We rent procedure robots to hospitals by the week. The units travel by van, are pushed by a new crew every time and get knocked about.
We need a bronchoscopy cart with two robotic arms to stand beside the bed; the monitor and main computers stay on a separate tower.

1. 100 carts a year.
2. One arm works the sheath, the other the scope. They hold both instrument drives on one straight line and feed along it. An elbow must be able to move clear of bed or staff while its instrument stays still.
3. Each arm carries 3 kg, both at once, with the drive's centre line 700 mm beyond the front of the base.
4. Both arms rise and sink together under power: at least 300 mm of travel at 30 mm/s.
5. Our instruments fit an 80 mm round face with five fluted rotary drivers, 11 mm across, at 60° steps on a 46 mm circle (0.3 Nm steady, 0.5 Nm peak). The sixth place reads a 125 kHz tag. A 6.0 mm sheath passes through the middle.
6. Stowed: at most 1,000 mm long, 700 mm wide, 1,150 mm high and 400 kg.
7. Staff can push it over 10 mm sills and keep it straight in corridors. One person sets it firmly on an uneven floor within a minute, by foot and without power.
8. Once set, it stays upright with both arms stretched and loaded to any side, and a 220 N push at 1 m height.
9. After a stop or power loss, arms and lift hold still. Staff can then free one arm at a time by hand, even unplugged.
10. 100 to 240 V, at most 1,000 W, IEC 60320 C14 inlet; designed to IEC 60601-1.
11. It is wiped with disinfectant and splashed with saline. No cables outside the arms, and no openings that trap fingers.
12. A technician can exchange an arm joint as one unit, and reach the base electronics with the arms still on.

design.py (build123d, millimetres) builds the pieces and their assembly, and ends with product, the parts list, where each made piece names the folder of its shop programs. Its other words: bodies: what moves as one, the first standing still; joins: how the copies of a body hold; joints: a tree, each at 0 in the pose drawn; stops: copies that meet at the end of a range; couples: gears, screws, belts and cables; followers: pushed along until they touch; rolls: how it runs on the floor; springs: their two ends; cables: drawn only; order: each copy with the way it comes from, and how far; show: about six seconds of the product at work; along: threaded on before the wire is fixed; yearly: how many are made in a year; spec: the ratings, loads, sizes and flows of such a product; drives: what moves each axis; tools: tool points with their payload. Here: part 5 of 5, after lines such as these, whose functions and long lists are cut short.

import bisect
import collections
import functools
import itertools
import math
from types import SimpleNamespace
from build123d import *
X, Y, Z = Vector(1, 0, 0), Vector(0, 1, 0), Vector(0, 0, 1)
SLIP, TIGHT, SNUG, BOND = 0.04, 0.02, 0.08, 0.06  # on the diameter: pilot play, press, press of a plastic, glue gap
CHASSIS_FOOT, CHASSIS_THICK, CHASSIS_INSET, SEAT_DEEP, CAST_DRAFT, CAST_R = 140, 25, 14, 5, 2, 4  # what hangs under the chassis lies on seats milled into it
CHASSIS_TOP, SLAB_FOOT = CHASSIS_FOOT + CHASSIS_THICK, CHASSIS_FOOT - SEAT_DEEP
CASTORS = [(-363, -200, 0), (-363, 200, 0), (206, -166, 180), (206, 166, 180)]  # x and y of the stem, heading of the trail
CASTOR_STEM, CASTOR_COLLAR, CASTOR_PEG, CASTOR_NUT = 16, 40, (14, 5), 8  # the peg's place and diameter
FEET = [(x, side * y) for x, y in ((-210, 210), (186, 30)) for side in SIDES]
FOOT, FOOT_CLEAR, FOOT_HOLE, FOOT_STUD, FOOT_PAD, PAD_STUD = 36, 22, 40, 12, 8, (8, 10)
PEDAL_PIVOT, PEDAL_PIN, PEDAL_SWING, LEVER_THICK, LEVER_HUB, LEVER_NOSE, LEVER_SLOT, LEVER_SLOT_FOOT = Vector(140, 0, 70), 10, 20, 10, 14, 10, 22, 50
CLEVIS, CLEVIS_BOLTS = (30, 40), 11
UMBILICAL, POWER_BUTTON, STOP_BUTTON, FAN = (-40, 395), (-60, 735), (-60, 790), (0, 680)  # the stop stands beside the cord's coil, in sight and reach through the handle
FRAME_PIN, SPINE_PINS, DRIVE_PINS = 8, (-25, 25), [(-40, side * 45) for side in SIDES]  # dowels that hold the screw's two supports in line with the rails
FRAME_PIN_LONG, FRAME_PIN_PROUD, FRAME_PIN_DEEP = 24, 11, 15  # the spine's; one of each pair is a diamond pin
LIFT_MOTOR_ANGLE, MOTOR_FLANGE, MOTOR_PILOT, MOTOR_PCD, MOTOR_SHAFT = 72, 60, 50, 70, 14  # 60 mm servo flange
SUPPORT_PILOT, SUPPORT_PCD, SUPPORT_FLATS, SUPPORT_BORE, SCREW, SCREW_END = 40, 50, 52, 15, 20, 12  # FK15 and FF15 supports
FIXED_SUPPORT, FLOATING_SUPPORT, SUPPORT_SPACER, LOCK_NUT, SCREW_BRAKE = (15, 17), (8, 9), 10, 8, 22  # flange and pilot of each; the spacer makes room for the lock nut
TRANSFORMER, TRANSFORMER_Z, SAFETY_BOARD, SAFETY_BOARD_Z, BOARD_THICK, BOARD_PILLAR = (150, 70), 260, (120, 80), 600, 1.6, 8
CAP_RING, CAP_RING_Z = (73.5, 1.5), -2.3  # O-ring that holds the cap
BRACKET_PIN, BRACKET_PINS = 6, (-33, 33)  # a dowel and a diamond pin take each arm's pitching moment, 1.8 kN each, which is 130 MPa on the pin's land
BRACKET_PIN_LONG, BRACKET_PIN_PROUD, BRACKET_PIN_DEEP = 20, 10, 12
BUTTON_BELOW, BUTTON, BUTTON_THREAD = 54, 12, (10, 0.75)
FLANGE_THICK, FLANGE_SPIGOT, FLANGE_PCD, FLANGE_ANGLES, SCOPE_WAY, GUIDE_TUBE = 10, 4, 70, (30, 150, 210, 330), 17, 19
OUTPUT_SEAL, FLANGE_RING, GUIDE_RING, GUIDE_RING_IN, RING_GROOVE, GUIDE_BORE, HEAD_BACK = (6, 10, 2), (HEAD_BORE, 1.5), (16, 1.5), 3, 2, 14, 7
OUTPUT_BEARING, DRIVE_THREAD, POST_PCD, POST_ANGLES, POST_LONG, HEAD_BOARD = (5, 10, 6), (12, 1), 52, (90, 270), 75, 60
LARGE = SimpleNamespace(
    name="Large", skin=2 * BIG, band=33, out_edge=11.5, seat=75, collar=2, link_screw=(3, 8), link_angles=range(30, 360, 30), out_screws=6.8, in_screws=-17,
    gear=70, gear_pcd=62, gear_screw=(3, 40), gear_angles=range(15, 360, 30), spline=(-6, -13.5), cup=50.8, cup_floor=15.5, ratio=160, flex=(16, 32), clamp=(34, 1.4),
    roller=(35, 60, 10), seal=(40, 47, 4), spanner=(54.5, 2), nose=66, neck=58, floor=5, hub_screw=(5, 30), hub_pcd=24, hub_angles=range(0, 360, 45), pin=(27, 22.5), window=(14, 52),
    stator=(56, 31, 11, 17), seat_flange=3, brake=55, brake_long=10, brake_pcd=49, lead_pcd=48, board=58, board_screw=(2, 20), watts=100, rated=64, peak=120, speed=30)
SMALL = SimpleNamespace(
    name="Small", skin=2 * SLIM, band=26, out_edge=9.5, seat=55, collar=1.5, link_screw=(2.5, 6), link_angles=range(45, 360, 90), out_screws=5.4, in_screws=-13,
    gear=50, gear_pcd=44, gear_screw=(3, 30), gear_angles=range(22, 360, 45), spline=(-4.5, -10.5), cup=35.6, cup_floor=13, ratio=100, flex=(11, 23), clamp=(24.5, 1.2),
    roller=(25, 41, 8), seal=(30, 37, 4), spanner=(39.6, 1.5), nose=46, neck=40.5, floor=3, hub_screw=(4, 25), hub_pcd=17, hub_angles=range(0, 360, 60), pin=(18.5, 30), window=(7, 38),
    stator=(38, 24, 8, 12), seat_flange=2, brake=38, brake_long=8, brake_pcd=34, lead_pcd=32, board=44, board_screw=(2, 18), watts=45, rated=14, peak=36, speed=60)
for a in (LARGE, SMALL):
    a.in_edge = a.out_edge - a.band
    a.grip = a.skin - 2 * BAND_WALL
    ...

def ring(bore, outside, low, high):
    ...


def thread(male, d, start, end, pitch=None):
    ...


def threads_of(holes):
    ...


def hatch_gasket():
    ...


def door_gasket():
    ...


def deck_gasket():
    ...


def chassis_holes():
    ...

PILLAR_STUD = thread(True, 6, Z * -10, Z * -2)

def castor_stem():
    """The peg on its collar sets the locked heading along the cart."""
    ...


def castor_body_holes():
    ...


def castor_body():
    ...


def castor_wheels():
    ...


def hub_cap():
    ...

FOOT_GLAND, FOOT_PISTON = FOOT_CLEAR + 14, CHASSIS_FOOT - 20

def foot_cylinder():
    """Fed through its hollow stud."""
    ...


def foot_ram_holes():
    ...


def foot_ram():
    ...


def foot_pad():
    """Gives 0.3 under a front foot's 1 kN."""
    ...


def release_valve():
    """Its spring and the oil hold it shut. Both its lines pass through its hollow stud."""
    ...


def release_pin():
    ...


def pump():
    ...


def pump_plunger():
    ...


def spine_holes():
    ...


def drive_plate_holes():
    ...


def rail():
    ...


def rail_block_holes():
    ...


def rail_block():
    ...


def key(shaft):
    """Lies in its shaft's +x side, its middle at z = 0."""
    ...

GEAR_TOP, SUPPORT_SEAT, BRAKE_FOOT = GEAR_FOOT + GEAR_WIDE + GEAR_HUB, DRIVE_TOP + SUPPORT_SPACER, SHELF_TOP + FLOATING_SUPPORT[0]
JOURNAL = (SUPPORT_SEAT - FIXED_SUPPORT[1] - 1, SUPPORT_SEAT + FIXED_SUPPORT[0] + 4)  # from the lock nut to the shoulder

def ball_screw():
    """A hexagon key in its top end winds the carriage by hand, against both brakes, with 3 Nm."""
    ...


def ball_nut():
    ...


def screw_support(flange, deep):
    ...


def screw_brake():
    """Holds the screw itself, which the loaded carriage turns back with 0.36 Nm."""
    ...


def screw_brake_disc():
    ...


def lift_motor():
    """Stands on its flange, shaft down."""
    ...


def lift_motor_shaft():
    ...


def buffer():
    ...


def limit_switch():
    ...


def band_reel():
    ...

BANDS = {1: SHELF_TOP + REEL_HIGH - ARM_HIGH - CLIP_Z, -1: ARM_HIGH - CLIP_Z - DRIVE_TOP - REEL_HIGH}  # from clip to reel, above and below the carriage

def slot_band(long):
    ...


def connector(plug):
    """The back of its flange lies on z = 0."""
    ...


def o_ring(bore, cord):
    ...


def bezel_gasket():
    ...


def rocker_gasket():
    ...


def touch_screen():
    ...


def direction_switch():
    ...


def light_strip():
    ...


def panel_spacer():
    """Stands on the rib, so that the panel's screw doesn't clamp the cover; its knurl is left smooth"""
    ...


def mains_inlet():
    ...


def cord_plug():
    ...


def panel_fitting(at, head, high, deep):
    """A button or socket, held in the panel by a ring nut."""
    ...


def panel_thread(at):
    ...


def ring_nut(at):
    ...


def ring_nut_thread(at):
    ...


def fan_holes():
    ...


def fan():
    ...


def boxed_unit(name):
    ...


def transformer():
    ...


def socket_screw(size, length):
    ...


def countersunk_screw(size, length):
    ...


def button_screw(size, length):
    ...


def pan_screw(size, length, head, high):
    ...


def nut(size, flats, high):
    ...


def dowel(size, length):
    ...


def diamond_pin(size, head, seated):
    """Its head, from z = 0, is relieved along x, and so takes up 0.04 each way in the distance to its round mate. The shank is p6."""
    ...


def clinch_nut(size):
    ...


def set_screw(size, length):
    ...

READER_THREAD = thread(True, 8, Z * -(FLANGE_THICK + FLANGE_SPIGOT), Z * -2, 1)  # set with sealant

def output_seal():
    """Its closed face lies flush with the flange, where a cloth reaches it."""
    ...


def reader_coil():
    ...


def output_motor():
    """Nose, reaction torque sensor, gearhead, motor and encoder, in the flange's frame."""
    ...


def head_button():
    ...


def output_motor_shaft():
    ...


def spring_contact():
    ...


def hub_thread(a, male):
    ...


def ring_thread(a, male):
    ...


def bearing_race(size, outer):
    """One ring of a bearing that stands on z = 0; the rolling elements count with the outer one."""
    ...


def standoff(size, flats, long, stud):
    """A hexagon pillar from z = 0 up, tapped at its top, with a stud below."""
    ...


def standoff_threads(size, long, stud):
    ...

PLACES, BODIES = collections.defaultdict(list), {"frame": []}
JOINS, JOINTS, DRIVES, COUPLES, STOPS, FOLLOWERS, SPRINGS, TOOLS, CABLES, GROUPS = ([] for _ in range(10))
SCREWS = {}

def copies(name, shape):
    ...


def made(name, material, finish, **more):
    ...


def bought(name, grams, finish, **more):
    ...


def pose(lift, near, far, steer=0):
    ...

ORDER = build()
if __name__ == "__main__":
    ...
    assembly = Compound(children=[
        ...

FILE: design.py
        *copies("Arm socket", connector(False)),  # Arm socket
        *copies("Arm plug", connector(True)),  # Arm plug
        *copies("Arm terminal", boxed_unit("Arm terminal")),  # Arm terminal
        *copies("Output seal", output_seal()),  # Output seal
        *copies("Flange ring", o_ring(*FLANGE_RING)),  # Flange ring
        *copies("Guide tube ring", o_ring(*GUIDE_RING)),  # Guide tube ring
        *copies("Drive bearing inner ring", bearing_race(OUTPUT_BEARING, False)),  # Drive bearing inner ring
        *copies("Drive bearing outer ring", bearing_race(OUTPUT_BEARING, True)),  # Drive bearing outer ring
        *copies("Output motor", output_motor()),  # Output motor
        *copies("Output motor shaft", output_motor_shaft()),  # Output motor shaft
        *copies("Reader coil", reader_coil()),  # Reader coil
        *copies("Spring contact", spring_contact()),  # Spring contact
        *copies("Head board pillar", standoff(2.5, 4.5, POST_LONG, 5)),  # Head board pillar
        *copies("Arm button", head_button()),  # Arm button
        *copies("Castor stem", castor_stem()),  # Castor stem
        *copies("Castor body", castor_body()),  # Castor body
        *copies("Castor wheels", castor_wheels()),  # Castor wheels
        *copies("Hub cap", hub_cap()),  # Hub cap
        *copies("Castor nut", nut(CASTOR_STEM, 24, CASTOR_NUT)),  # Castor nut
        *copies("Deck gasket", deck_gasket()),  # Deck gasket
        *copies("Hatch gasket", hatch_gasket()),  # Hatch gasket
        *copies("Door gasket", door_gasket()),  # Door gasket
        *copies("Bezel gasket", bezel_gasket()),  # Bezel gasket
        *copies("Switch gasket", rocker_gasket()),  # Switch gasket
        *copies("Panel spacer", panel_spacer()),  # Panel spacer
        *copies("Foot spring", ring(22, 26.5, 0, FOOT_PISTON - FOOT_GLAND)),  # Foot spring
        *copies("Foot cylinder", foot_cylinder()),  # Foot cylinder
        *copies("Foot ram", foot_ram()),  # Foot ram
        *copies("Foot pad", foot_pad()),  # Foot pad
        *copies("Release valve", release_valve()),  # Release valve
        *copies("Release pin", release_pin()),  # Release pin
        *copies("Pump", pump()),  # Pump
        *copies("Pump plunger", pump_plunger()),  # Pump plunger
        *copies("Switch nut", nut(12, 18, 6)),  # Switch nut
        *copies("Inlet nut", nut(3, 5.5, 2.4)),  # Inlet nut
        *copies("Cap ring", o_ring(*CAP_RING)),  # Cap ring
        *copies("Clinch nut M3", clinch_nut(3)),  # Clinch nut M3
        *copies("Clinch nut M4", clinch_nut(4)),  # Clinch nut M4
        *copies("Clinch nut M5", clinch_nut(5)),  # Clinch nut M5
        *copies("Ring nut M16", ring_nut(POWER_BUTTON)),  # Ring nut M16
        *copies("Ring nut M22", ring_nut(STOP_BUTTON)),  # Ring nut M22
        *copies("Ring nut M24", ring_nut(UMBILICAL)),  # Ring nut M24
        *copies("Pedal pin", dowel(PEDAL_PIN, CLEVIS[1])),  # Pedal pin
        *copies("Dowel 3x20", dowel(3, 20)),  # Dowel 3x20
        *copies("Dowel 3x24", dowel(3, 24)),  # Dowel 3x24
        *copies("Dowel 6x20", dowel(6, 20)),  # Dowel 6x20
        *copies("Dowel 8x24", dowel(8, 24)),  # Dowel 8x24
        *copies("Dowel 8x60", dowel(8, 60)),  # Dowel 8x60
        *copies("Diamond pin 6", diamond_pin(BRACKET_PIN, BRACKET_PIN_PROUD, BRACKET_PIN_DEEP)),  # Diamond pin 6
        *copies("Diamond pin 8", diamond_pin(FRAME_PIN, FRAME_PIN_PROUD, FRAME_PIN_DEEP)),  # Diamond pin 8
        *copies("Key 4x16", key(SCREW_END)),  # Key 4x16
        *copies("Key 5x16", key(MOTOR_SHAFT)),  # Key 5x16
        *copies("Rail", rail()),  # Rail
        *copies("Rail block", rail_block()),  # Rail block
        *copies("Ball screw", ball_screw()),  # Ball screw
        *copies("Ball nut", ball_nut()),  # Ball nut
        *copies("Fixed support", screw_support(*FIXED_SUPPORT)),  # Fixed support
        *copies("Fixed support rings", ring(SUPPORT_BORE - TIGHT / 2, 24, 0, JOURNAL[1] - JOURNAL[0])),  # Fixed support rings
        *copies("Lock nut", nut(SUPPORT_BORE, 22, LOCK_NUT)),  # Lock nut
        *copies("Floating support", screw_support(*FLOATING_SUPPORT)),  # Floating support
        *copies("Floating support ring", ring(SUPPORT_BORE - TIGHT / 2, 24, 0, 9)),  # Floating support ring
        *copies("Screw brake", screw_brake()),  # Screw brake
        *copies("Screw brake disc", screw_brake_disc()),  # Screw brake disc
        *copies("Lift motor", lift_motor()),  # Lift motor
        *copies("Lift motor shaft", lift_motor_shaft()),  # Lift motor shaft
        *copies("Buffer", buffer()),  # Buffer
        *copies("Limit switch", limit_switch()),  # Limit switch
        *copies("Band reel", band_reel()),  # Band reel
        *copies("Upper slot band", slot_band(BANDS[1])),  # Upper slot band
        *copies("Lower slot band", slot_band(BANDS[-1])),  # Lower slot band
        *copies("Transformer", transformer()),  # Transformer
        *copies("Motor supply", boxed_unit("Motor supply")),  # Motor supply
        *copies("Logic supply", boxed_unit("Logic supply")),  # Logic supply
        *copies("Arm controller", boxed_unit("Arm controller")),  # Arm controller
        *copies("Network switch", boxed_unit("Network switch")),  # Network switch
        *copies("Lift drive", boxed_unit("Lift drive")),  # Lift drive
        *copies("Contactor", boxed_unit("Contactor")),  # Contactor
        *copies("Display computer", boxed_unit("Display computer")),  # Display computer
        *copies("Battery", boxed_unit("Battery")),  # Battery
        *copies("Safety board pillar", standoff(3, 5.5, BOARD_PILLAR, 5)),  # Safety board pillar
        *copies("Mains inlet", mains_inlet()),  # Mains inlet
        *copies("Cord plug", cord_plug()),  # Cord plug
        *copies("Umbilical socket", panel_fitting(UMBILICAL, 24, 10, 28)),  # Umbilical socket
        *copies("Power button", panel_fitting(POWER_BUTTON, 14, 6, 26)),  # Power button
        *copies("Emergency stop", panel_fitting(STOP_BUTTON, 32, 20, 36)),  # Emergency stop
        *copies("Fan", fan()),  # Fan
        *copies("Touch screen", touch_screen()),  # Touch screen
        *copies("Direction switch", direction_switch()),  # Direction switch
        *copies("Light strip", light_strip()),  # Light strip
        *copies("Button screw M3x6", button_screw(3, 6)),  # Button screw M3x6
        *copies("Button screw M4x8", button_screw(4, 8)),  # Button screw M4x8
        *copies("Button screw M4x10", button_screw(4, 10)),  # Button screw M4x10
        *copies("Button screw M5x10", button_screw(5, 10)),  # Button screw M5x10
        *copies("Button screw M6x12", button_screw(6, 12)),  # Button screw M6x12
        *copies("Countersunk screw M2.5x6", countersunk_screw(2.5, 6)),  # Countersunk screw M2.5x6
        *copies("Countersunk screw M2.5x8", countersunk_screw(2.5, 8)),  # Countersunk screw M2.5x8
        *copies("Countersunk screw M2.5x16", countersunk_screw(2.5, 16)),  # Countersunk screw M2.5x16
        *copies("Countersunk screw M3x8", countersunk_screw(3, 8)),  # Countersunk screw M3x8
        *copies("Countersunk screw M3x12", countersunk_screw(3, 12)),  # Countersunk screw M3x12
        *copies("Countersunk screw M4x12", countersunk_screw(4, 12)),  # Countersunk screw M4x12
        *copies("Countersunk screw M4x16", countersunk_screw(4, 16)),  # Countersunk screw M4x16
        *copies("Countersunk screw M5x16", countersunk_screw(5, 16)),  # Countersunk screw M5x16
        *copies("Countersunk screw M5x30", countersunk_screw(5, 30)),  # Countersunk screw M5x30
        *copies("Countersunk screw M6x40", countersunk_screw(6, 40)),  # Countersunk screw M6x40
        *copies("Countersunk screw M6x45", countersunk_screw(6, 45)),  # Countersunk screw M6x45
        *copies("Countersunk screw M10x45", countersunk_screw(10, 45)),  # Countersunk screw M10x45
        *copies("Pan screw M2x18", pan_screw(2, 18, 4, 1.6)),  # Pan screw M2x18
        *copies("Pan screw M2x20", pan_screw(2, 20, 4, 1.6)),  # Pan screw M2x20
        *copies("Pan screw M2.5x6", pan_screw(2.5, 6, 5, 2.1)),  # Pan screw M2.5x6
        *copies("Set screw M5x6", set_screw(5, 6)),  # Set screw M5x6
        *copies("Socket screw M3x30", socket_screw(3, 30)),  # Socket screw M3x30
        *copies("Socket screw M3x40", socket_screw(3, 40)),  # Socket screw M3x40
        *copies("Socket screw M4x25", socket_screw(4, 25)),  # Socket screw M4x25
        *copies("Socket screw M5x18", socket_screw(5, 18)),  # Socket screw M5x18
        *copies("Socket screw M5x30", socket_screw(5, 30)),  # Socket screw M5x30
        *copies("Socket screw M5x35", socket_screw(5, 35)),  # Socket screw M5x35
        *copies("Socket screw M5x40", socket_screw(5, 40)),  # Socket screw M5x40
        *copies("Socket screw M6x20", socket_screw(6, 20)),  # Socket screw M6x20
        *copies("Socket screw M6x22", socket_screw(6, 22)),  # Socket screw M6x22
        *copies("Socket screw M6x25", socket_screw(6, 25)),  # Socket screw M6x25
        *copies("Socket screw M6x35", socket_screw(6, 35)),  # Socket screw M6x35
        *copies("Socket screw M6x55", socket_screw(6, 55)),  # Socket screw M6x55
        *copies("Socket screw M6x65", socket_screw(6, 65)),  # Socket screw M6x65
        *copies("Socket screw M8x25", socket_screw(8, 25)),  # Socket screw M8x25
        *copies("Socket screw M8x30", socket_screw(8, 30)),  # Socket screw M8x30
        *copies("Socket screw M8x35", socket_screw(8, 35)),  # Socket screw M8x35
        *copies("Socket screw M8x40", socket_screw(8, 40)),  # Socket screw M8x40
        *copies("Socket screw M8x60", socket_screw(8, 60)),  # Socket screw M8x60
        *copies("Socket screw M8x75", socket_screw(8, 75)),  # Socket screw M8x75
        *copies("Tapping screw 3.5x16", pan_screw(3.5, 16, 6.6, 2.9)),  # Tapping screw 3.5x16
        *copies("Tapping screw 3.5x19", pan_screw(3.5, 19, 6.6, 2.9)),  # Tapping screw 3.5x19
    ])

product = {
    "name": "Two-arm robotic bronchoscopy cart",
    "yearly": 100,
    "pieces": {
        "Chassis": made("Chassis", "cast iron", "dark grey paint", threads=threads_of(chassis_holes())),
        "Skirt": made("Skirt", "ABS", "#1b1b1d plastic"),
        "Bumper": made("Bumper", "ABS V0", "#1b1b1d plastic"),
        "Bumper pillar": made("Bumper pillar", "aluminium 6061-T6", "aluminium", threads=[PILLAR_STUD]),
        "Deck plate": made("Deck plate", "mild steel S235", "zinc steel"),
        "Deck post": made("Deck post", "PP", "white plastic"),
        "Wheel guard": made("Wheel guard", "TPU", "#1b1b1d plastic"),
        "Pedal spring": made("Pedal spring", "spring steel", "steel"),
        "Pedal clevis": made("Pedal clevis", "mild steel S235", "blackened steel"),
        "Pedal lever": made("Pedal lever", "mild steel S235", "blackened steel"),
        "Pedal": made("Pedal", "aluminium 6061-T6", "#1b1b1d paint"),
        "Pedal tread": made("Pedal tread", "rubber EPDM", "black rubber"),
        "Spine": made("Spine", "mild steel S235", "zinc steel", threads=threads_of(spine_holes())),
        "Rib": made("Rib", "mild steel S235", "zinc steel"),
        "Band guide": made("Band guide", "mild steel S235", "zinc steel"),
        "Drive plate": made("Drive plate", "mild steel S235", "zinc steel", threads=threads_of(drive_plate_holes())),
        "Drive spacer": made("Drive spacer", "aluminium 6061-T6", "aluminium"),
        "Support spacer": made("Support spacer", "mild steel S235", "zinc steel"),
        "Top shelf": made("Top shelf", "mild steel S235", "zinc steel"),
        "Stop pillar": made("Stop pillar", "aluminium 6061-T6", "aluminium", threads=[PILLAR_STUD]),
        "Lift pinion": made("Lift pinion", "steel C45", "steel"),
        "Lift wheel": made("Lift wheel", "steel C45", "steel"),
        "Band clip": made("Band clip", "stainless steel 304", "stainless steel"),
        "Saddle": made("Saddle", "aluminium 6061-T6", "aluminium"),
        "Nut block": made("Nut block", "aluminium 6061-T6", "aluminium"),
        "Tray": made("Tray", "galvanised steel DX51D", "zinc steel"),
        "Safety board": made("Safety board", "FR4", "#1f6b3a plastic"),
        "Column cover": made("Column cover", "PP V0", "white plastic"),
        "Rear panel": made("Rear panel", "ABS V0", "#1b1b1d plastic"),
        "Cord hanger": made("Cord hanger", "PA12", "#1b1b1d plastic"),
        "Handle": made("Handle", "aluminium A356", "white paint"),
        "Grip": made("Grip", "foam", "#232326 plastic"),
        "Bezel": made("Bezel", "PA12", "#232326 paint"),
        "Bracket": made("Bracket", "aluminium 6061-T6", "aluminium"),
        "Beam": made("Beam", "aluminium 6061-T6", "aluminium"),
        "Upper shell": made("Upper shell", "ABS", "white plastic"),
        "Lower shell": made("Lower shell", "ABS", "white plastic"),
        "Shell bar": made("Shell bar", "PA12", "white plastic"),
        "Carriage face": made("Carriage face", "ABS", "#1b1b1d plastic"),
        "Centre cap": made("Centre cap", "ABS", "#1b1b1d plastic"),
        "Arm root": made("Arm root", "aluminium 6061-T6", "white paint"),
        "Shoulder": made("Shoulder", "aluminium A356", "white paint"),
        "Lower arm": made("Lower arm", "aluminium A356", "white paint"),
        "Upper arm": made("Upper arm", "aluminium A356", "white paint"),
        "Forearm": made("Forearm", "aluminium A356", "white paint"),
        "First wrist": made("First wrist", "aluminium A356", "white paint"),
        "Second wrist": made("Second wrist", "aluminium A356", "white paint"),
        "Head housing": made("Head housing", "aluminium A356", "white paint"),
        "Drive flange": made("Drive flange", "stainless steel 303", "stainless steel"),
        "Drive output": made("Drive output", "stainless steel 303", "stainless steel"),
        "Reader post": made("Reader post", "PA6", "white plastic", threads=[READER_THREAD]),
        "Guide tube": made("Guide tube", "acetal (POM)", "#1b1b1d plastic"),
        "Head board": made("Head board", "FR4", "#1f6b3a plastic"),
        "Large gear housing": made("Large gear housing", "aluminium 7075-T6", "aluminium", threads=[ring_thread(LARGE, False)]),
        "Large bearing ring": made("Large bearing ring", "aluminium 7075-T6", "aluminium", threads=[ring_thread(LARGE, True)]),
        "Large output hub": made("Large output hub", "stainless steel 303", "stainless steel", threads=[hub_thread(LARGE, True)]),
        "Large hub nut": made("Large hub nut", "stainless steel 303", "stainless steel", threads=[hub_thread(LARGE, False)]),
        "Large output cup": made("Large output cup", "aluminium 7075-T6", "aluminium"),
        "Large cable tube": made("Large cable tube", "stainless steel 303", "stainless steel"),
        "Large lead guide": made("Large lead guide", "PA12", "white plastic"),
        "Large motor housing": made("Large motor housing", "aluminium 6061-T6", "aluminium"),
        "Large rotor shaft": made("Large rotor shaft", "stainless steel 303", "stainless steel"),
        "Large brake seat": made("Large brake seat", "aluminium 6061-T6", "aluminium"),
        "Large joint board": made("Large joint board", "FR4", "#1f6b3a plastic"),
        "Large band": made("Large band", "ABS", "white plastic", flexible=True),
        "Small gear housing": made("Small gear housing", "aluminium 7075-T6", "aluminium", threads=[ring_thread(SMALL, False)]),
        "Small bearing ring": made("Small bearing ring", "aluminium 7075-T6", "aluminium", threads=[ring_thread(SMALL, True)]),
        "Small output hub": made("Small output hub", "stainless steel 303", "stainless steel", threads=[hub_thread(SMALL, True)]),
        "Small hub nut": made("Small hub nut", "stainless steel 303", "stainless steel", threads=[hub_thread(SMALL, False)]),
        "Small output cup": made("Small output cup", "aluminium 7075-T6", "aluminium"),
        "Small cable tube": made("Small cable tube", "stainless steel 303", "stainless steel"),
        "Small lead guide": made("Small lead guide", "PA12", "white plastic"),
        "Small motor housing": made("Small motor housing", "aluminium 6061-T6", "aluminium"),
        "Small rotor shaft": made("Small rotor shaft", "stainless steel 303", "stainless steel"),
        "Small brake seat": made("Small brake seat", "aluminium 6061-T6", "aluminium"),
        "Small joint board": made("Small joint board", "FR4", "#1f6b3a plastic"),
        "Small band": made("Small band", "ABS", "white plastic", flexible=True),
        "Torque board": made("Torque board", "FR4", "#1f6b3a plastic"),
        "Large circular spline": bought("strain wave reducer set CSG-20, high-torque, 160:1", 95, "steel"),
        "Large flexspline": bought("strain wave reducer set CSG-20, high-torque, 160:1", 40, "steel"),
        "Large wave generator": bought("strain wave reducer set CSG-20, high-torque, 160:1", 70, "steel"),
        "Large stator": bought("frameless brushless motor 48 V 100 W, 0.55 Nm, 28 poles", 160, "copper"),
        "Large rotor": bought("frameless brushless motor 48 V 100 W, 0.55 Nm, 28 poles", 45, "blackened steel"),
        "Large brake": bought("power-off disc brake 24 V 0.7 Nm", 115, "zinc steel"),
        "Large brake disc": bought("power-off disc brake 24 V 0.7 Nm", 12, "dark grey plastic"),
        "Large output bearing inner ring": bought("crossed roller bearing 35 x 60 x 10", 43, "steel"),
        "Large output bearing outer ring": bought("crossed roller bearing 35 x 60 x 10", 87, "steel"),
        "Large seal": bought("lip seal 40 x 47 x 4", 2, "black rubber", material="rubber NBR"),
        "Small circular spline": bought("strain wave reducer set CSG-14, high-torque, 100:1", 38, "steel"),
        "Small flexspline": bought("strain wave reducer set CSG-14, high-torque, 100:1", 20, "steel"),
        "Small wave generator": bought("strain wave reducer set CSG-14, high-torque, 100:1", 28, "steel"),
        "Small stator": bought("frameless brushless motor 48 V 45 W, 0.2 Nm, 28 poles", 50, "copper"),
        "Small rotor": bought("frameless brushless motor 48 V 45 W, 0.2 Nm, 28 poles", 14, "blackened steel"),
        "Small brake": bought("power-off disc brake 24 V 0.2 Nm", 35, "zinc steel"),
        "Small brake disc": bought("power-off disc brake 24 V 0.2 Nm", 7, "dark grey plastic"),
        "Small output bearing inner ring": bought("crossed roller bearing 25 x 41 x 8", 17, "steel"),
        "Small output bearing outer ring": bought("crossed roller bearing 25 x 41 x 8", 33, "steel"),
        "Small seal": bought("lip seal 30 x 37 x 4", 1, "black rubber", material="rubber NBR"),
        "Rotor bearing inner ring": bought("sealed ball bearing 6702-2RS C3, 15 x 21 x 4", 1.3, "steel"),
        "Rotor bearing outer ring": bought("sealed ball bearing 6702-2RS C3, 15 x 21 x 4", 2.2, "steel"),
        "Wave washer": bought("wave washer 18 x 21, 0.75 free", 0.2, "steel", material="spring steel", flexible=True),
        "Motor encoder ring": bought("magnetic encoder ring 15 x 21 x 2, 28 poles, bonded NdFeB", 2, "dark grey plastic"),
        "Output encoder ring": bought("magnetic nonius encoder disc 10 x 29.5 x 1.2, 32 and 31 pole pairs, steel-backed", 4, "dark grey plastic"),
        "Strain gauge": bought("foil shear strain gauge, half bridge 2 x 1000 ohm, coated, with leads", 0.1, "copper"),
        "Torque board pad": bought("double-sided adhesive pad 9 x 20 x 1", 0.1, "grey plastic"),
        "Tube seal": bought("V-ring V-10A", 0.3, "black rubber", material="rubber NBR"),
        "Cable liner": bought("nylon tube 10 x 1, 14 long", 0.5, "white plastic", material="PA6"),
        "Cable bush": bought("barbed nylon cable bush for a 10 mm hole", 0.6, "#1b1b1d plastic", material="PA6"),
        "Lead sleeve": bought("silicone insulating sleeve 2.3 x 5", 0.1, "white plastic", material="silicone"),
        "Earth lug": bought("earth lug M5 with serrated lock washer", 2, "brass"),
        "Joint board pillar": bought("round spacer 2.2 x 4 x 3", 0.2, "brass"),
        "Cable grommet": bought("split strain-relief grommet for a 6 mm cable, 18 mm hole", 4, "black rubber", material="rubber EPDM"),
        "Console grommet": bought("split sealing grommet for three leads, 24 mm hole, 6 mm collar", 6, "black rubber", material="rubber EPDM"),
        "Arm socket": bought("blind-mate flange socket, keyed, six contacts 48 V 7 A", 8, "chrome"),
        "Arm plug": bought("blind-mate flange plug, keyed, floating insert, six contacts 48 V 7 A", 10, "chrome"),
        "Arm terminal": bought("plug-in terminal block, six ways 48 V 10 A, with cable clamps", 35, "grey plastic"),
        "Output seal": bought("shaft seal 6 x 10 x 2", 0.2, "black rubber", material="rubber NBR"),
        "Flange ring": {"bought": "ORING 62x1.5"},
        "Guide tube ring": {"bought": "ORING 16x1.5"},
        "Drive bearing inner ring": bought("sealed bearing pair 5 x 10 x 6", 0.7, "steel"),
        "Drive bearing outer ring": bought("sealed bearing pair 5 x 10 x 6", 1.3, "steel"),
        "Output motor": bought("geared servo motor 13 mm 24 V 2 W, 131:1, with encoder, torque sensor and tanged shaft", 44, "steel", threads=[thread(True, DRIVE_THREAD[0], Z * -FLANGE_SPIGOT, Z * 0, DRIVE_THREAD[1])]),
        "Output motor shaft": bought("geared servo motor 13 mm 24 V 2 W, 131:1, with encoder, torque sensor and tanged shaft", 0.6, "steel"),
        "Reader coil": bought("RFID antenna coil on a ferrite rod 4 x 17, 74 uH, 125 kHz, with two leads", 1, "copper"),
        "Spring contact": bought("spring contact 2.5 mm in a blue sleeve", 0.4, "#3f6fb5 plastic"),
        "Head board pillar": bought("hexagon pillar M2.5 x 75", 4, "aluminium", threads=standoff_threads(2.5, POST_LONG, 5)),
        "Arm button": bought("sealed push button 24 V, changeover contact, M10 x 0.75", 4, "#1b1b1d plastic", threads=[thread(True, BUTTON_THREAD[0], Z * 0, Z * -6, BUTTON_THREAD[1])]),
        "Castor stem": bought("twin-wheel castor 100 mm, 150 kg, pegged M16 hollow stem, latching 24 V direction lock", 210, "zinc steel", threads=[thread(True, CASTOR_STEM, Z * (CHASSIS_TOP - 6), Z * (CHASSIS_TOP + CASTOR_NUT + 3))]),
        "Castor body": bought("twin-wheel castor 100 mm, 150 kg, pegged M16 hollow stem, latching 24 V direction lock", 620, "#1b1b1d plastic", threads=threads_of(castor_body_holes())),
        "Castor wheels": bought("twin-wheel castor 100 mm, 150 kg, pegged M16 hollow stem, latching 24 V direction lock", 560, "#232326 plastic"),
        "Hub cap": bought("twin-wheel castor 100 mm, 150 kg, pegged M16 hollow stem, latching 24 V direction lock", 12, "white plastic"),
        "Castor nut": {"bought": "ISO4035 M16"},
        "Deck gasket": bought("self-adhesive closed-cell foam strip 8 x 2", 6, "black rubber", material="foam"),
        "Hatch gasket": bought("self-adhesive hollow D-profile seal 8 x 7.5, for gaps of 2 to 6", 12, "black rubber", material="rubber EPDM"),
        "Door gasket": bought("self-adhesive closed-cell foam strip 6 x 1.5", 3, "black rubber", material="foam"),
        "Bezel gasket": bought("self-adhesive closed-cell foam strip 3 x 3", 2, "black rubber", material="foam"),
        "Switch gasket": bought("panel gasket for a 22 x 44 rocker switch, 1 thick", 0.3, "black rubber", material="silicone"),
        "Panel spacer": bought("knurled spacer bush 5.3 x 8 x 12", 3, "brass"),
        "Foot spring": bought("hydraulic foot cylinder, 30 mm stroke, spring return", 30, "steel", material="spring steel"),
        "Foot cylinder": bought("hydraulic foot cylinder, 30 mm stroke, spring return", 440, "blackened steel", threads=[thread(True, FOOT_STUD, Z * CHASSIS_FOOT, Z * CHASSIS_TOP)]),
        "Foot ram": bought("hydraulic foot cylinder, 30 mm stroke, spring return", 260, "blackened steel", threads=threads_of(foot_ram_holes())),
        "Foot pad": bought("steel-backed rubber foot 36 x 8, 80 Shore A, M8 stud", 30, "black rubber", material="rubber NBR", threads=[thread(True, PAD_STUD[0], Z * FOOT_PAD, Z * (FOOT_PAD + PAD_STUD[1]))]),
        "Release valve": bought("hydraulic release valve, pin-operated, spring-closed, with throttle", 85, "blackened steel", threads=[thread(True, FOOT_STUD, Z * CHASSIS_FOOT, Z * CHASSIS_TOP)]),
        "Release pin": bought("hydraulic release valve, pin-operated, spring-closed, with throttle", 4, "steel"),
        "Pump": bought("hydraulic foot pump, 22 mm plunger, 6 cm3 a stroke, with check valves, 3.5 MPa relief valve, 200 cm3 tank and 2.5 MPa pressure switch", 1750, "blackened steel"),
        "Pump plunger": bought("hydraulic foot pump, 22 mm plunger, 6 cm3 a stroke, with check valves, 3.5 MPa relief valve, 200 cm3 tank and 2.5 MPa pressure switch", 165, "steel"),
        "Switch nut": {"bought": "ISO4035 M12x1"},
        "Inlet nut": {"bought": "ISO4032 M3"},
        "Cap ring": {"bought": "ORING 73.5x1.5"},
        "Clinch nut M3": {"bought": "CLINCH M3"},
        "Clinch nut M4": {"bought": "CLINCH M4"},
        "Clinch nut M5": {"bought": "CLINCH M5"},
        "Ring nut M16": bought("panel nut M16 x 1", 5, "brass", threads=[ring_nut_thread(POWER_BUTTON)]),
        "Ring nut M22": bought("panel nut M22 x 1", 8, "brass", threads=[ring_nut_thread(STOP_BUTTON)]),
        "Ring nut M24": bought("panel nut M24 x 1", 9, "brass", threads=[ring_nut_thread(UMBILICAL)]),
        "Pedal pin": {"bought": "ISO2338 10x40"},
        "Diamond pin 6": bought("diamond locating pin, hardened and ground, small head 6 g6 10 long, shank 8 p6 12 long", 6, "steel"),
        "Diamond pin 8": bought("diamond locating pin, hardened and ground, small head 8 g6 11 long, shank 10 p6 15 long", 12, "steel"),
        "Key 4x16": bought("parallel key DIN 6885 A 4 x 4 x 16", 2, "steel"),
        "Key 5x16": bought("parallel key DIN 6885 A 5 x 5 x 16", 3, "steel"),
        "Rail": bought("linear guide HGR25 x 550 with two HGH25CA blocks", 1770, "steel"),
        "Rail block": bought("linear guide HGR25 x 550 with two HGH25CA blocks", 510, "steel", threads=threads_of(rail_block_holes())),
        "Ball screw": bought("ball screw SFU2005 x 749 with machined ends", 1630, "steel", threads=[thread(True, SUPPORT_BORE, Z * GEAR_TOP, Z * (JOURNAL[0] + 2), 1)]),
        "Ball nut": bought("ball screw SFU2005 x 749 with machined ends", 350, "steel"),
        "Fixed support": bought("fixed screw support FK15 with angular contact bearings", 340, "blackened steel"),
        "Fixed support rings": bought("fixed screw support FK15 with angular contact bearings", 60, "steel"),
        "Lock nut": bought("precision lock nut M15 x 1 with set screw", 14, "blackened steel", threads=[thread(False, SUPPORT_BORE, Z * 0, Z * LOCK_NUT, 1)]),
        "Floating support": bought("floating screw support FF15 with ball bearing", 170, "blackened steel"),
        "Floating support ring": bought("floating screw support FF15 with ball bearing", 15, "steel"),
        "Screw brake": bought("power-off disc brake 24 V 1 Nm, 52 mm flange, keyed hub", 300, "zinc steel"),
        "Screw brake disc": bought("power-off disc brake 24 V 1 Nm, 52 mm flange, keyed hub", 35, "steel"),
        "Lift motor": bought("servo motor 48 V 200 W, 0.64 Nm, 60 mm flange, with brake and absolute encoder", 1300, "#232326 paint"),
        "Lift motor shaft": bought("servo motor 48 V 200 W, 0.64 Nm, 60 mm flange, with brake and absolute encoder", 110, "steel"),
        "Buffer": bought("rubber buffer 20 x 20, M6", 12, "black rubber", material="rubber NR", threads=[thread(True, 6, Z * 0, Z * -10)]),
        "Limit switch": bought("inductive proximity switch 24 V, M12 x 1, senses any metal at 4 mm", 25, "chrome", threads=[thread(True, 12, Z * 0, Z * 60, 1)]),
        "Band reel": bought("spring reel for a 44 mm cover band", 90, "zinc steel"),
        "Upper slot band": bought("constant-force cover band 44 x 0.1", 14, "#7b7d80 paint", material="stainless spring steel 301", flexible=True),
        "Lower slot band": bought("constant-force cover band 44 x 0.1", 6, "#7b7d80 paint", material="stainless spring steel 301", flexible=True),
        "Transformer": bought("isolating transformer 115/230 V 1000 VA with thermal cut-out", 7500, "#1b1b1d plastic"),
        "Motor supply": bought("medical power supply 48 V 15 A 720 W", 1900, "aluminium"),
        "Logic supply": bought("medical power supply 24 V 6 A 150 W", 600, "aluminium"),
        "Arm controller": bought("arm controller 24 V 20 W, CAN FD with 120 ohm terminator, with diode-coupled main and standby inputs, brake chopper and electronically fused outputs 48 V 6 A and 24 V 2 A", 950, "aluminium"),
        "Network switch": bought("network switch 24 V 4 W", 300, "aluminium"),
        "Lift drive": bought("servo drive 48 V 6 A, 7.5 A peak, with two brake outputs", 350, "aluminium"),
        "Contactor": bought("safety contactor 48 V 32 A, 24 V coil", 280, "grey plastic"),
        "Display computer": bought("fanless computer 24 V 15 W", 650, "aluminium"),
        "Battery": bought("lithium-ion backup battery 24 V 2.5 Ah, 8 A, with charger, protection, thermistor and two fused outputs", 480, "#1b1b1d plastic"),
        "Safety board pillar": bought("hexagon pillar M3 x 8", 1.5, "brass", threads=standoff_threads(3, BOARD_PILLAR, 5)),
        "Mains inlet": bought("IEC 60320 C14 inlet 250 V 10 A with filter and two fuses", 70, "#1b1b1d plastic"),
        "Cord plug": bought("IEC 60320 C13 plug of the mains cord", 35, "#4f8fc0 plastic"),
        "Umbilical socket": bought("umbilical socket, network and stop loop, M24 x 1", 45, "chrome", threads=[panel_thread(UMBILICAL)]),
        "Power button": bought("push button 24 V, M16 x 1", 15, "stainless steel", threads=[panel_thread(POWER_BUTTON)]),
        "Emergency stop": bought("emergency stop button, two break contacts, M22 x 1", 40, "red plastic", threads=[panel_thread(STOP_BUTTON)]),
        "Fan": bought("fan 24 V 2 W, 80 x 25", 85, "#1b1b1d plastic", threads=threads_of(fan_holes())),
        "Touch screen": bought("touch screen 12 inch 24 V 8 W", 650, "#8d9094 plastic", material="glass"),
        "Direction switch": bought("sealed rocker switch 24 V, IP67", 15, "grey plastic"),
        "Light strip": bought("LED strip 24 V 3 W, blue", 12, "#bfe3ff plastic"),
        **{name: {"bought": standard} for name, standard in SCREWS.items()},
    },
    "bodies": BODIES,
    "joins": JOINS,
    "joints": JOINTS,
    "drives": DRIVES,
    "couples": COUPLES,
    "stops": STOPS,
    "followers": FOLLOWERS,
    "springs": SPRINGS,
    "tools": TOOLS,
    "rolls": {"along": [1, 0, 0], "wheels": [[f"wheels {k}", f"Castor wheels-{k}"] for k in range(1, len(CASTORS) + 1)]},
    # Rails
    #   Mains, 100 to 240 V, 10 A: cord, fused inlet, isolating transformer, both supplies; the earth wire ends on its own stud on the spine.
    #   48 V, 15 A from the motor supply: through two contactors in series to the lift drive and both arm controllers, each with its own return; all motors and the arms' brakes.
    #   24 V, 6 A from the logic supply: safety board, controllers, network switch, computer, screen, light, fan, the battery's charger and the joint boards' logic.
    #   24 V, 8 A from the battery, also with the cord unplugged: direction locks and, through the safety board, for each arm 1.3 A of standby for controller and boards and 1.5 A for its brakes.
    # Loads and signals
    #   Lift motor and its brake by a 7 mm cable, its encoder by a 5 mm one, the screw's brake, lower limit switch and the pump's pressure switch: lift drive. Upper limit switch: safety board.
    #   Each arm: a hybrid cable (48 V, 24 V, CAN FD) from its controller by the top shelf's terminal and the saddle's socket to the first joint board, and from each board
    #   through that joint's tube to the next. Every plug and 48 V core bears the controller's 6 A, and each board fuses its own share.
    #   The bus ends in 120 ohm at the controller and on the head board. An arm that lifts its full load at full speed draws under 4 A.
    #   Each joint's motor: three-phase bridge on its board, three leads. Its 24 V brake: the 48 V, pulsed half the time, through two switches in series on that board.
    #   Its two encoder rings: a sensor each, on opposite faces of that board. Its gauges: the torque board, whose four thin wires come back through the tube.
    #   Emergency stop and the tower's stop loop (umbilical): two channels of the safety board, each holding one contactor's coil.
    #   With either open the 48 V falls away and every brake closes.
    #   Arm button, under each head, where the hand that presses it carries that arm (40 N at full stretch, 70 N loaded). The head board reads both sides of its changeover contact.
    #   While the arms run, a press halts both and hands this one to the hand. After a stop, a fresh press with both sides agreeing makes that arm's controller close its own release relay
    #   on the safety board, which feeds the battery to that arm alone; the controller's diodes keep it off the common rail and the other arm. Letting go, or 10 s, shuts the brakes again.
    #   No voltage opens a brake: a joint board needs the controller's repeated command. A stuck button or a welded relay, read back between its two contacts, stops the next start.
    #   Power button and fan: safety board. Screen, light strip and the umbilical's network: computer.
    #   Direction switch: from the battery straight to the castors' latching locks.
    "cables": CABLES,
    "order": ORDER,
    "show": [{"move": {"pedal": PEDAL_SWING, **{f"foot {k}": FOOT_CLEAR for k in range(1, len(FEET) + 1)}}, "seconds": 0.5},
             {"move": {"pedal": 0, **pose(30, (0, -25, 0, -10, 0, 0, 0), (0, -25, 0, -10, 0, 0, 0))}, "light": True, "seconds": 1},
             {"move": pose(260, (-11.5, -84, 9, -14.5, 0, -6, -133.5), (9.5, -75.5, 22, -18.5, -1, -11, 16)), "seconds": 2.3},
             {"move": pose(260, (-8, -91.5, 17, -8.5, 3, -22.5, -144), (-2.5, -90, 13, -6.5, 3, -19.5, 38.5), 180), "seconds": 1.2},
             {"move": pose(260, (-3, -93.5, 25.5, -9.5, 12, -36, -157.5), (-13, -97, 0, -1, -4.5, -28.5, 60.5), -180), "seconds": 1.2}],
    "spec": {"grams": 356400, "size": [864, 607, 1011], "volts": 230, "watts": 1000},
}
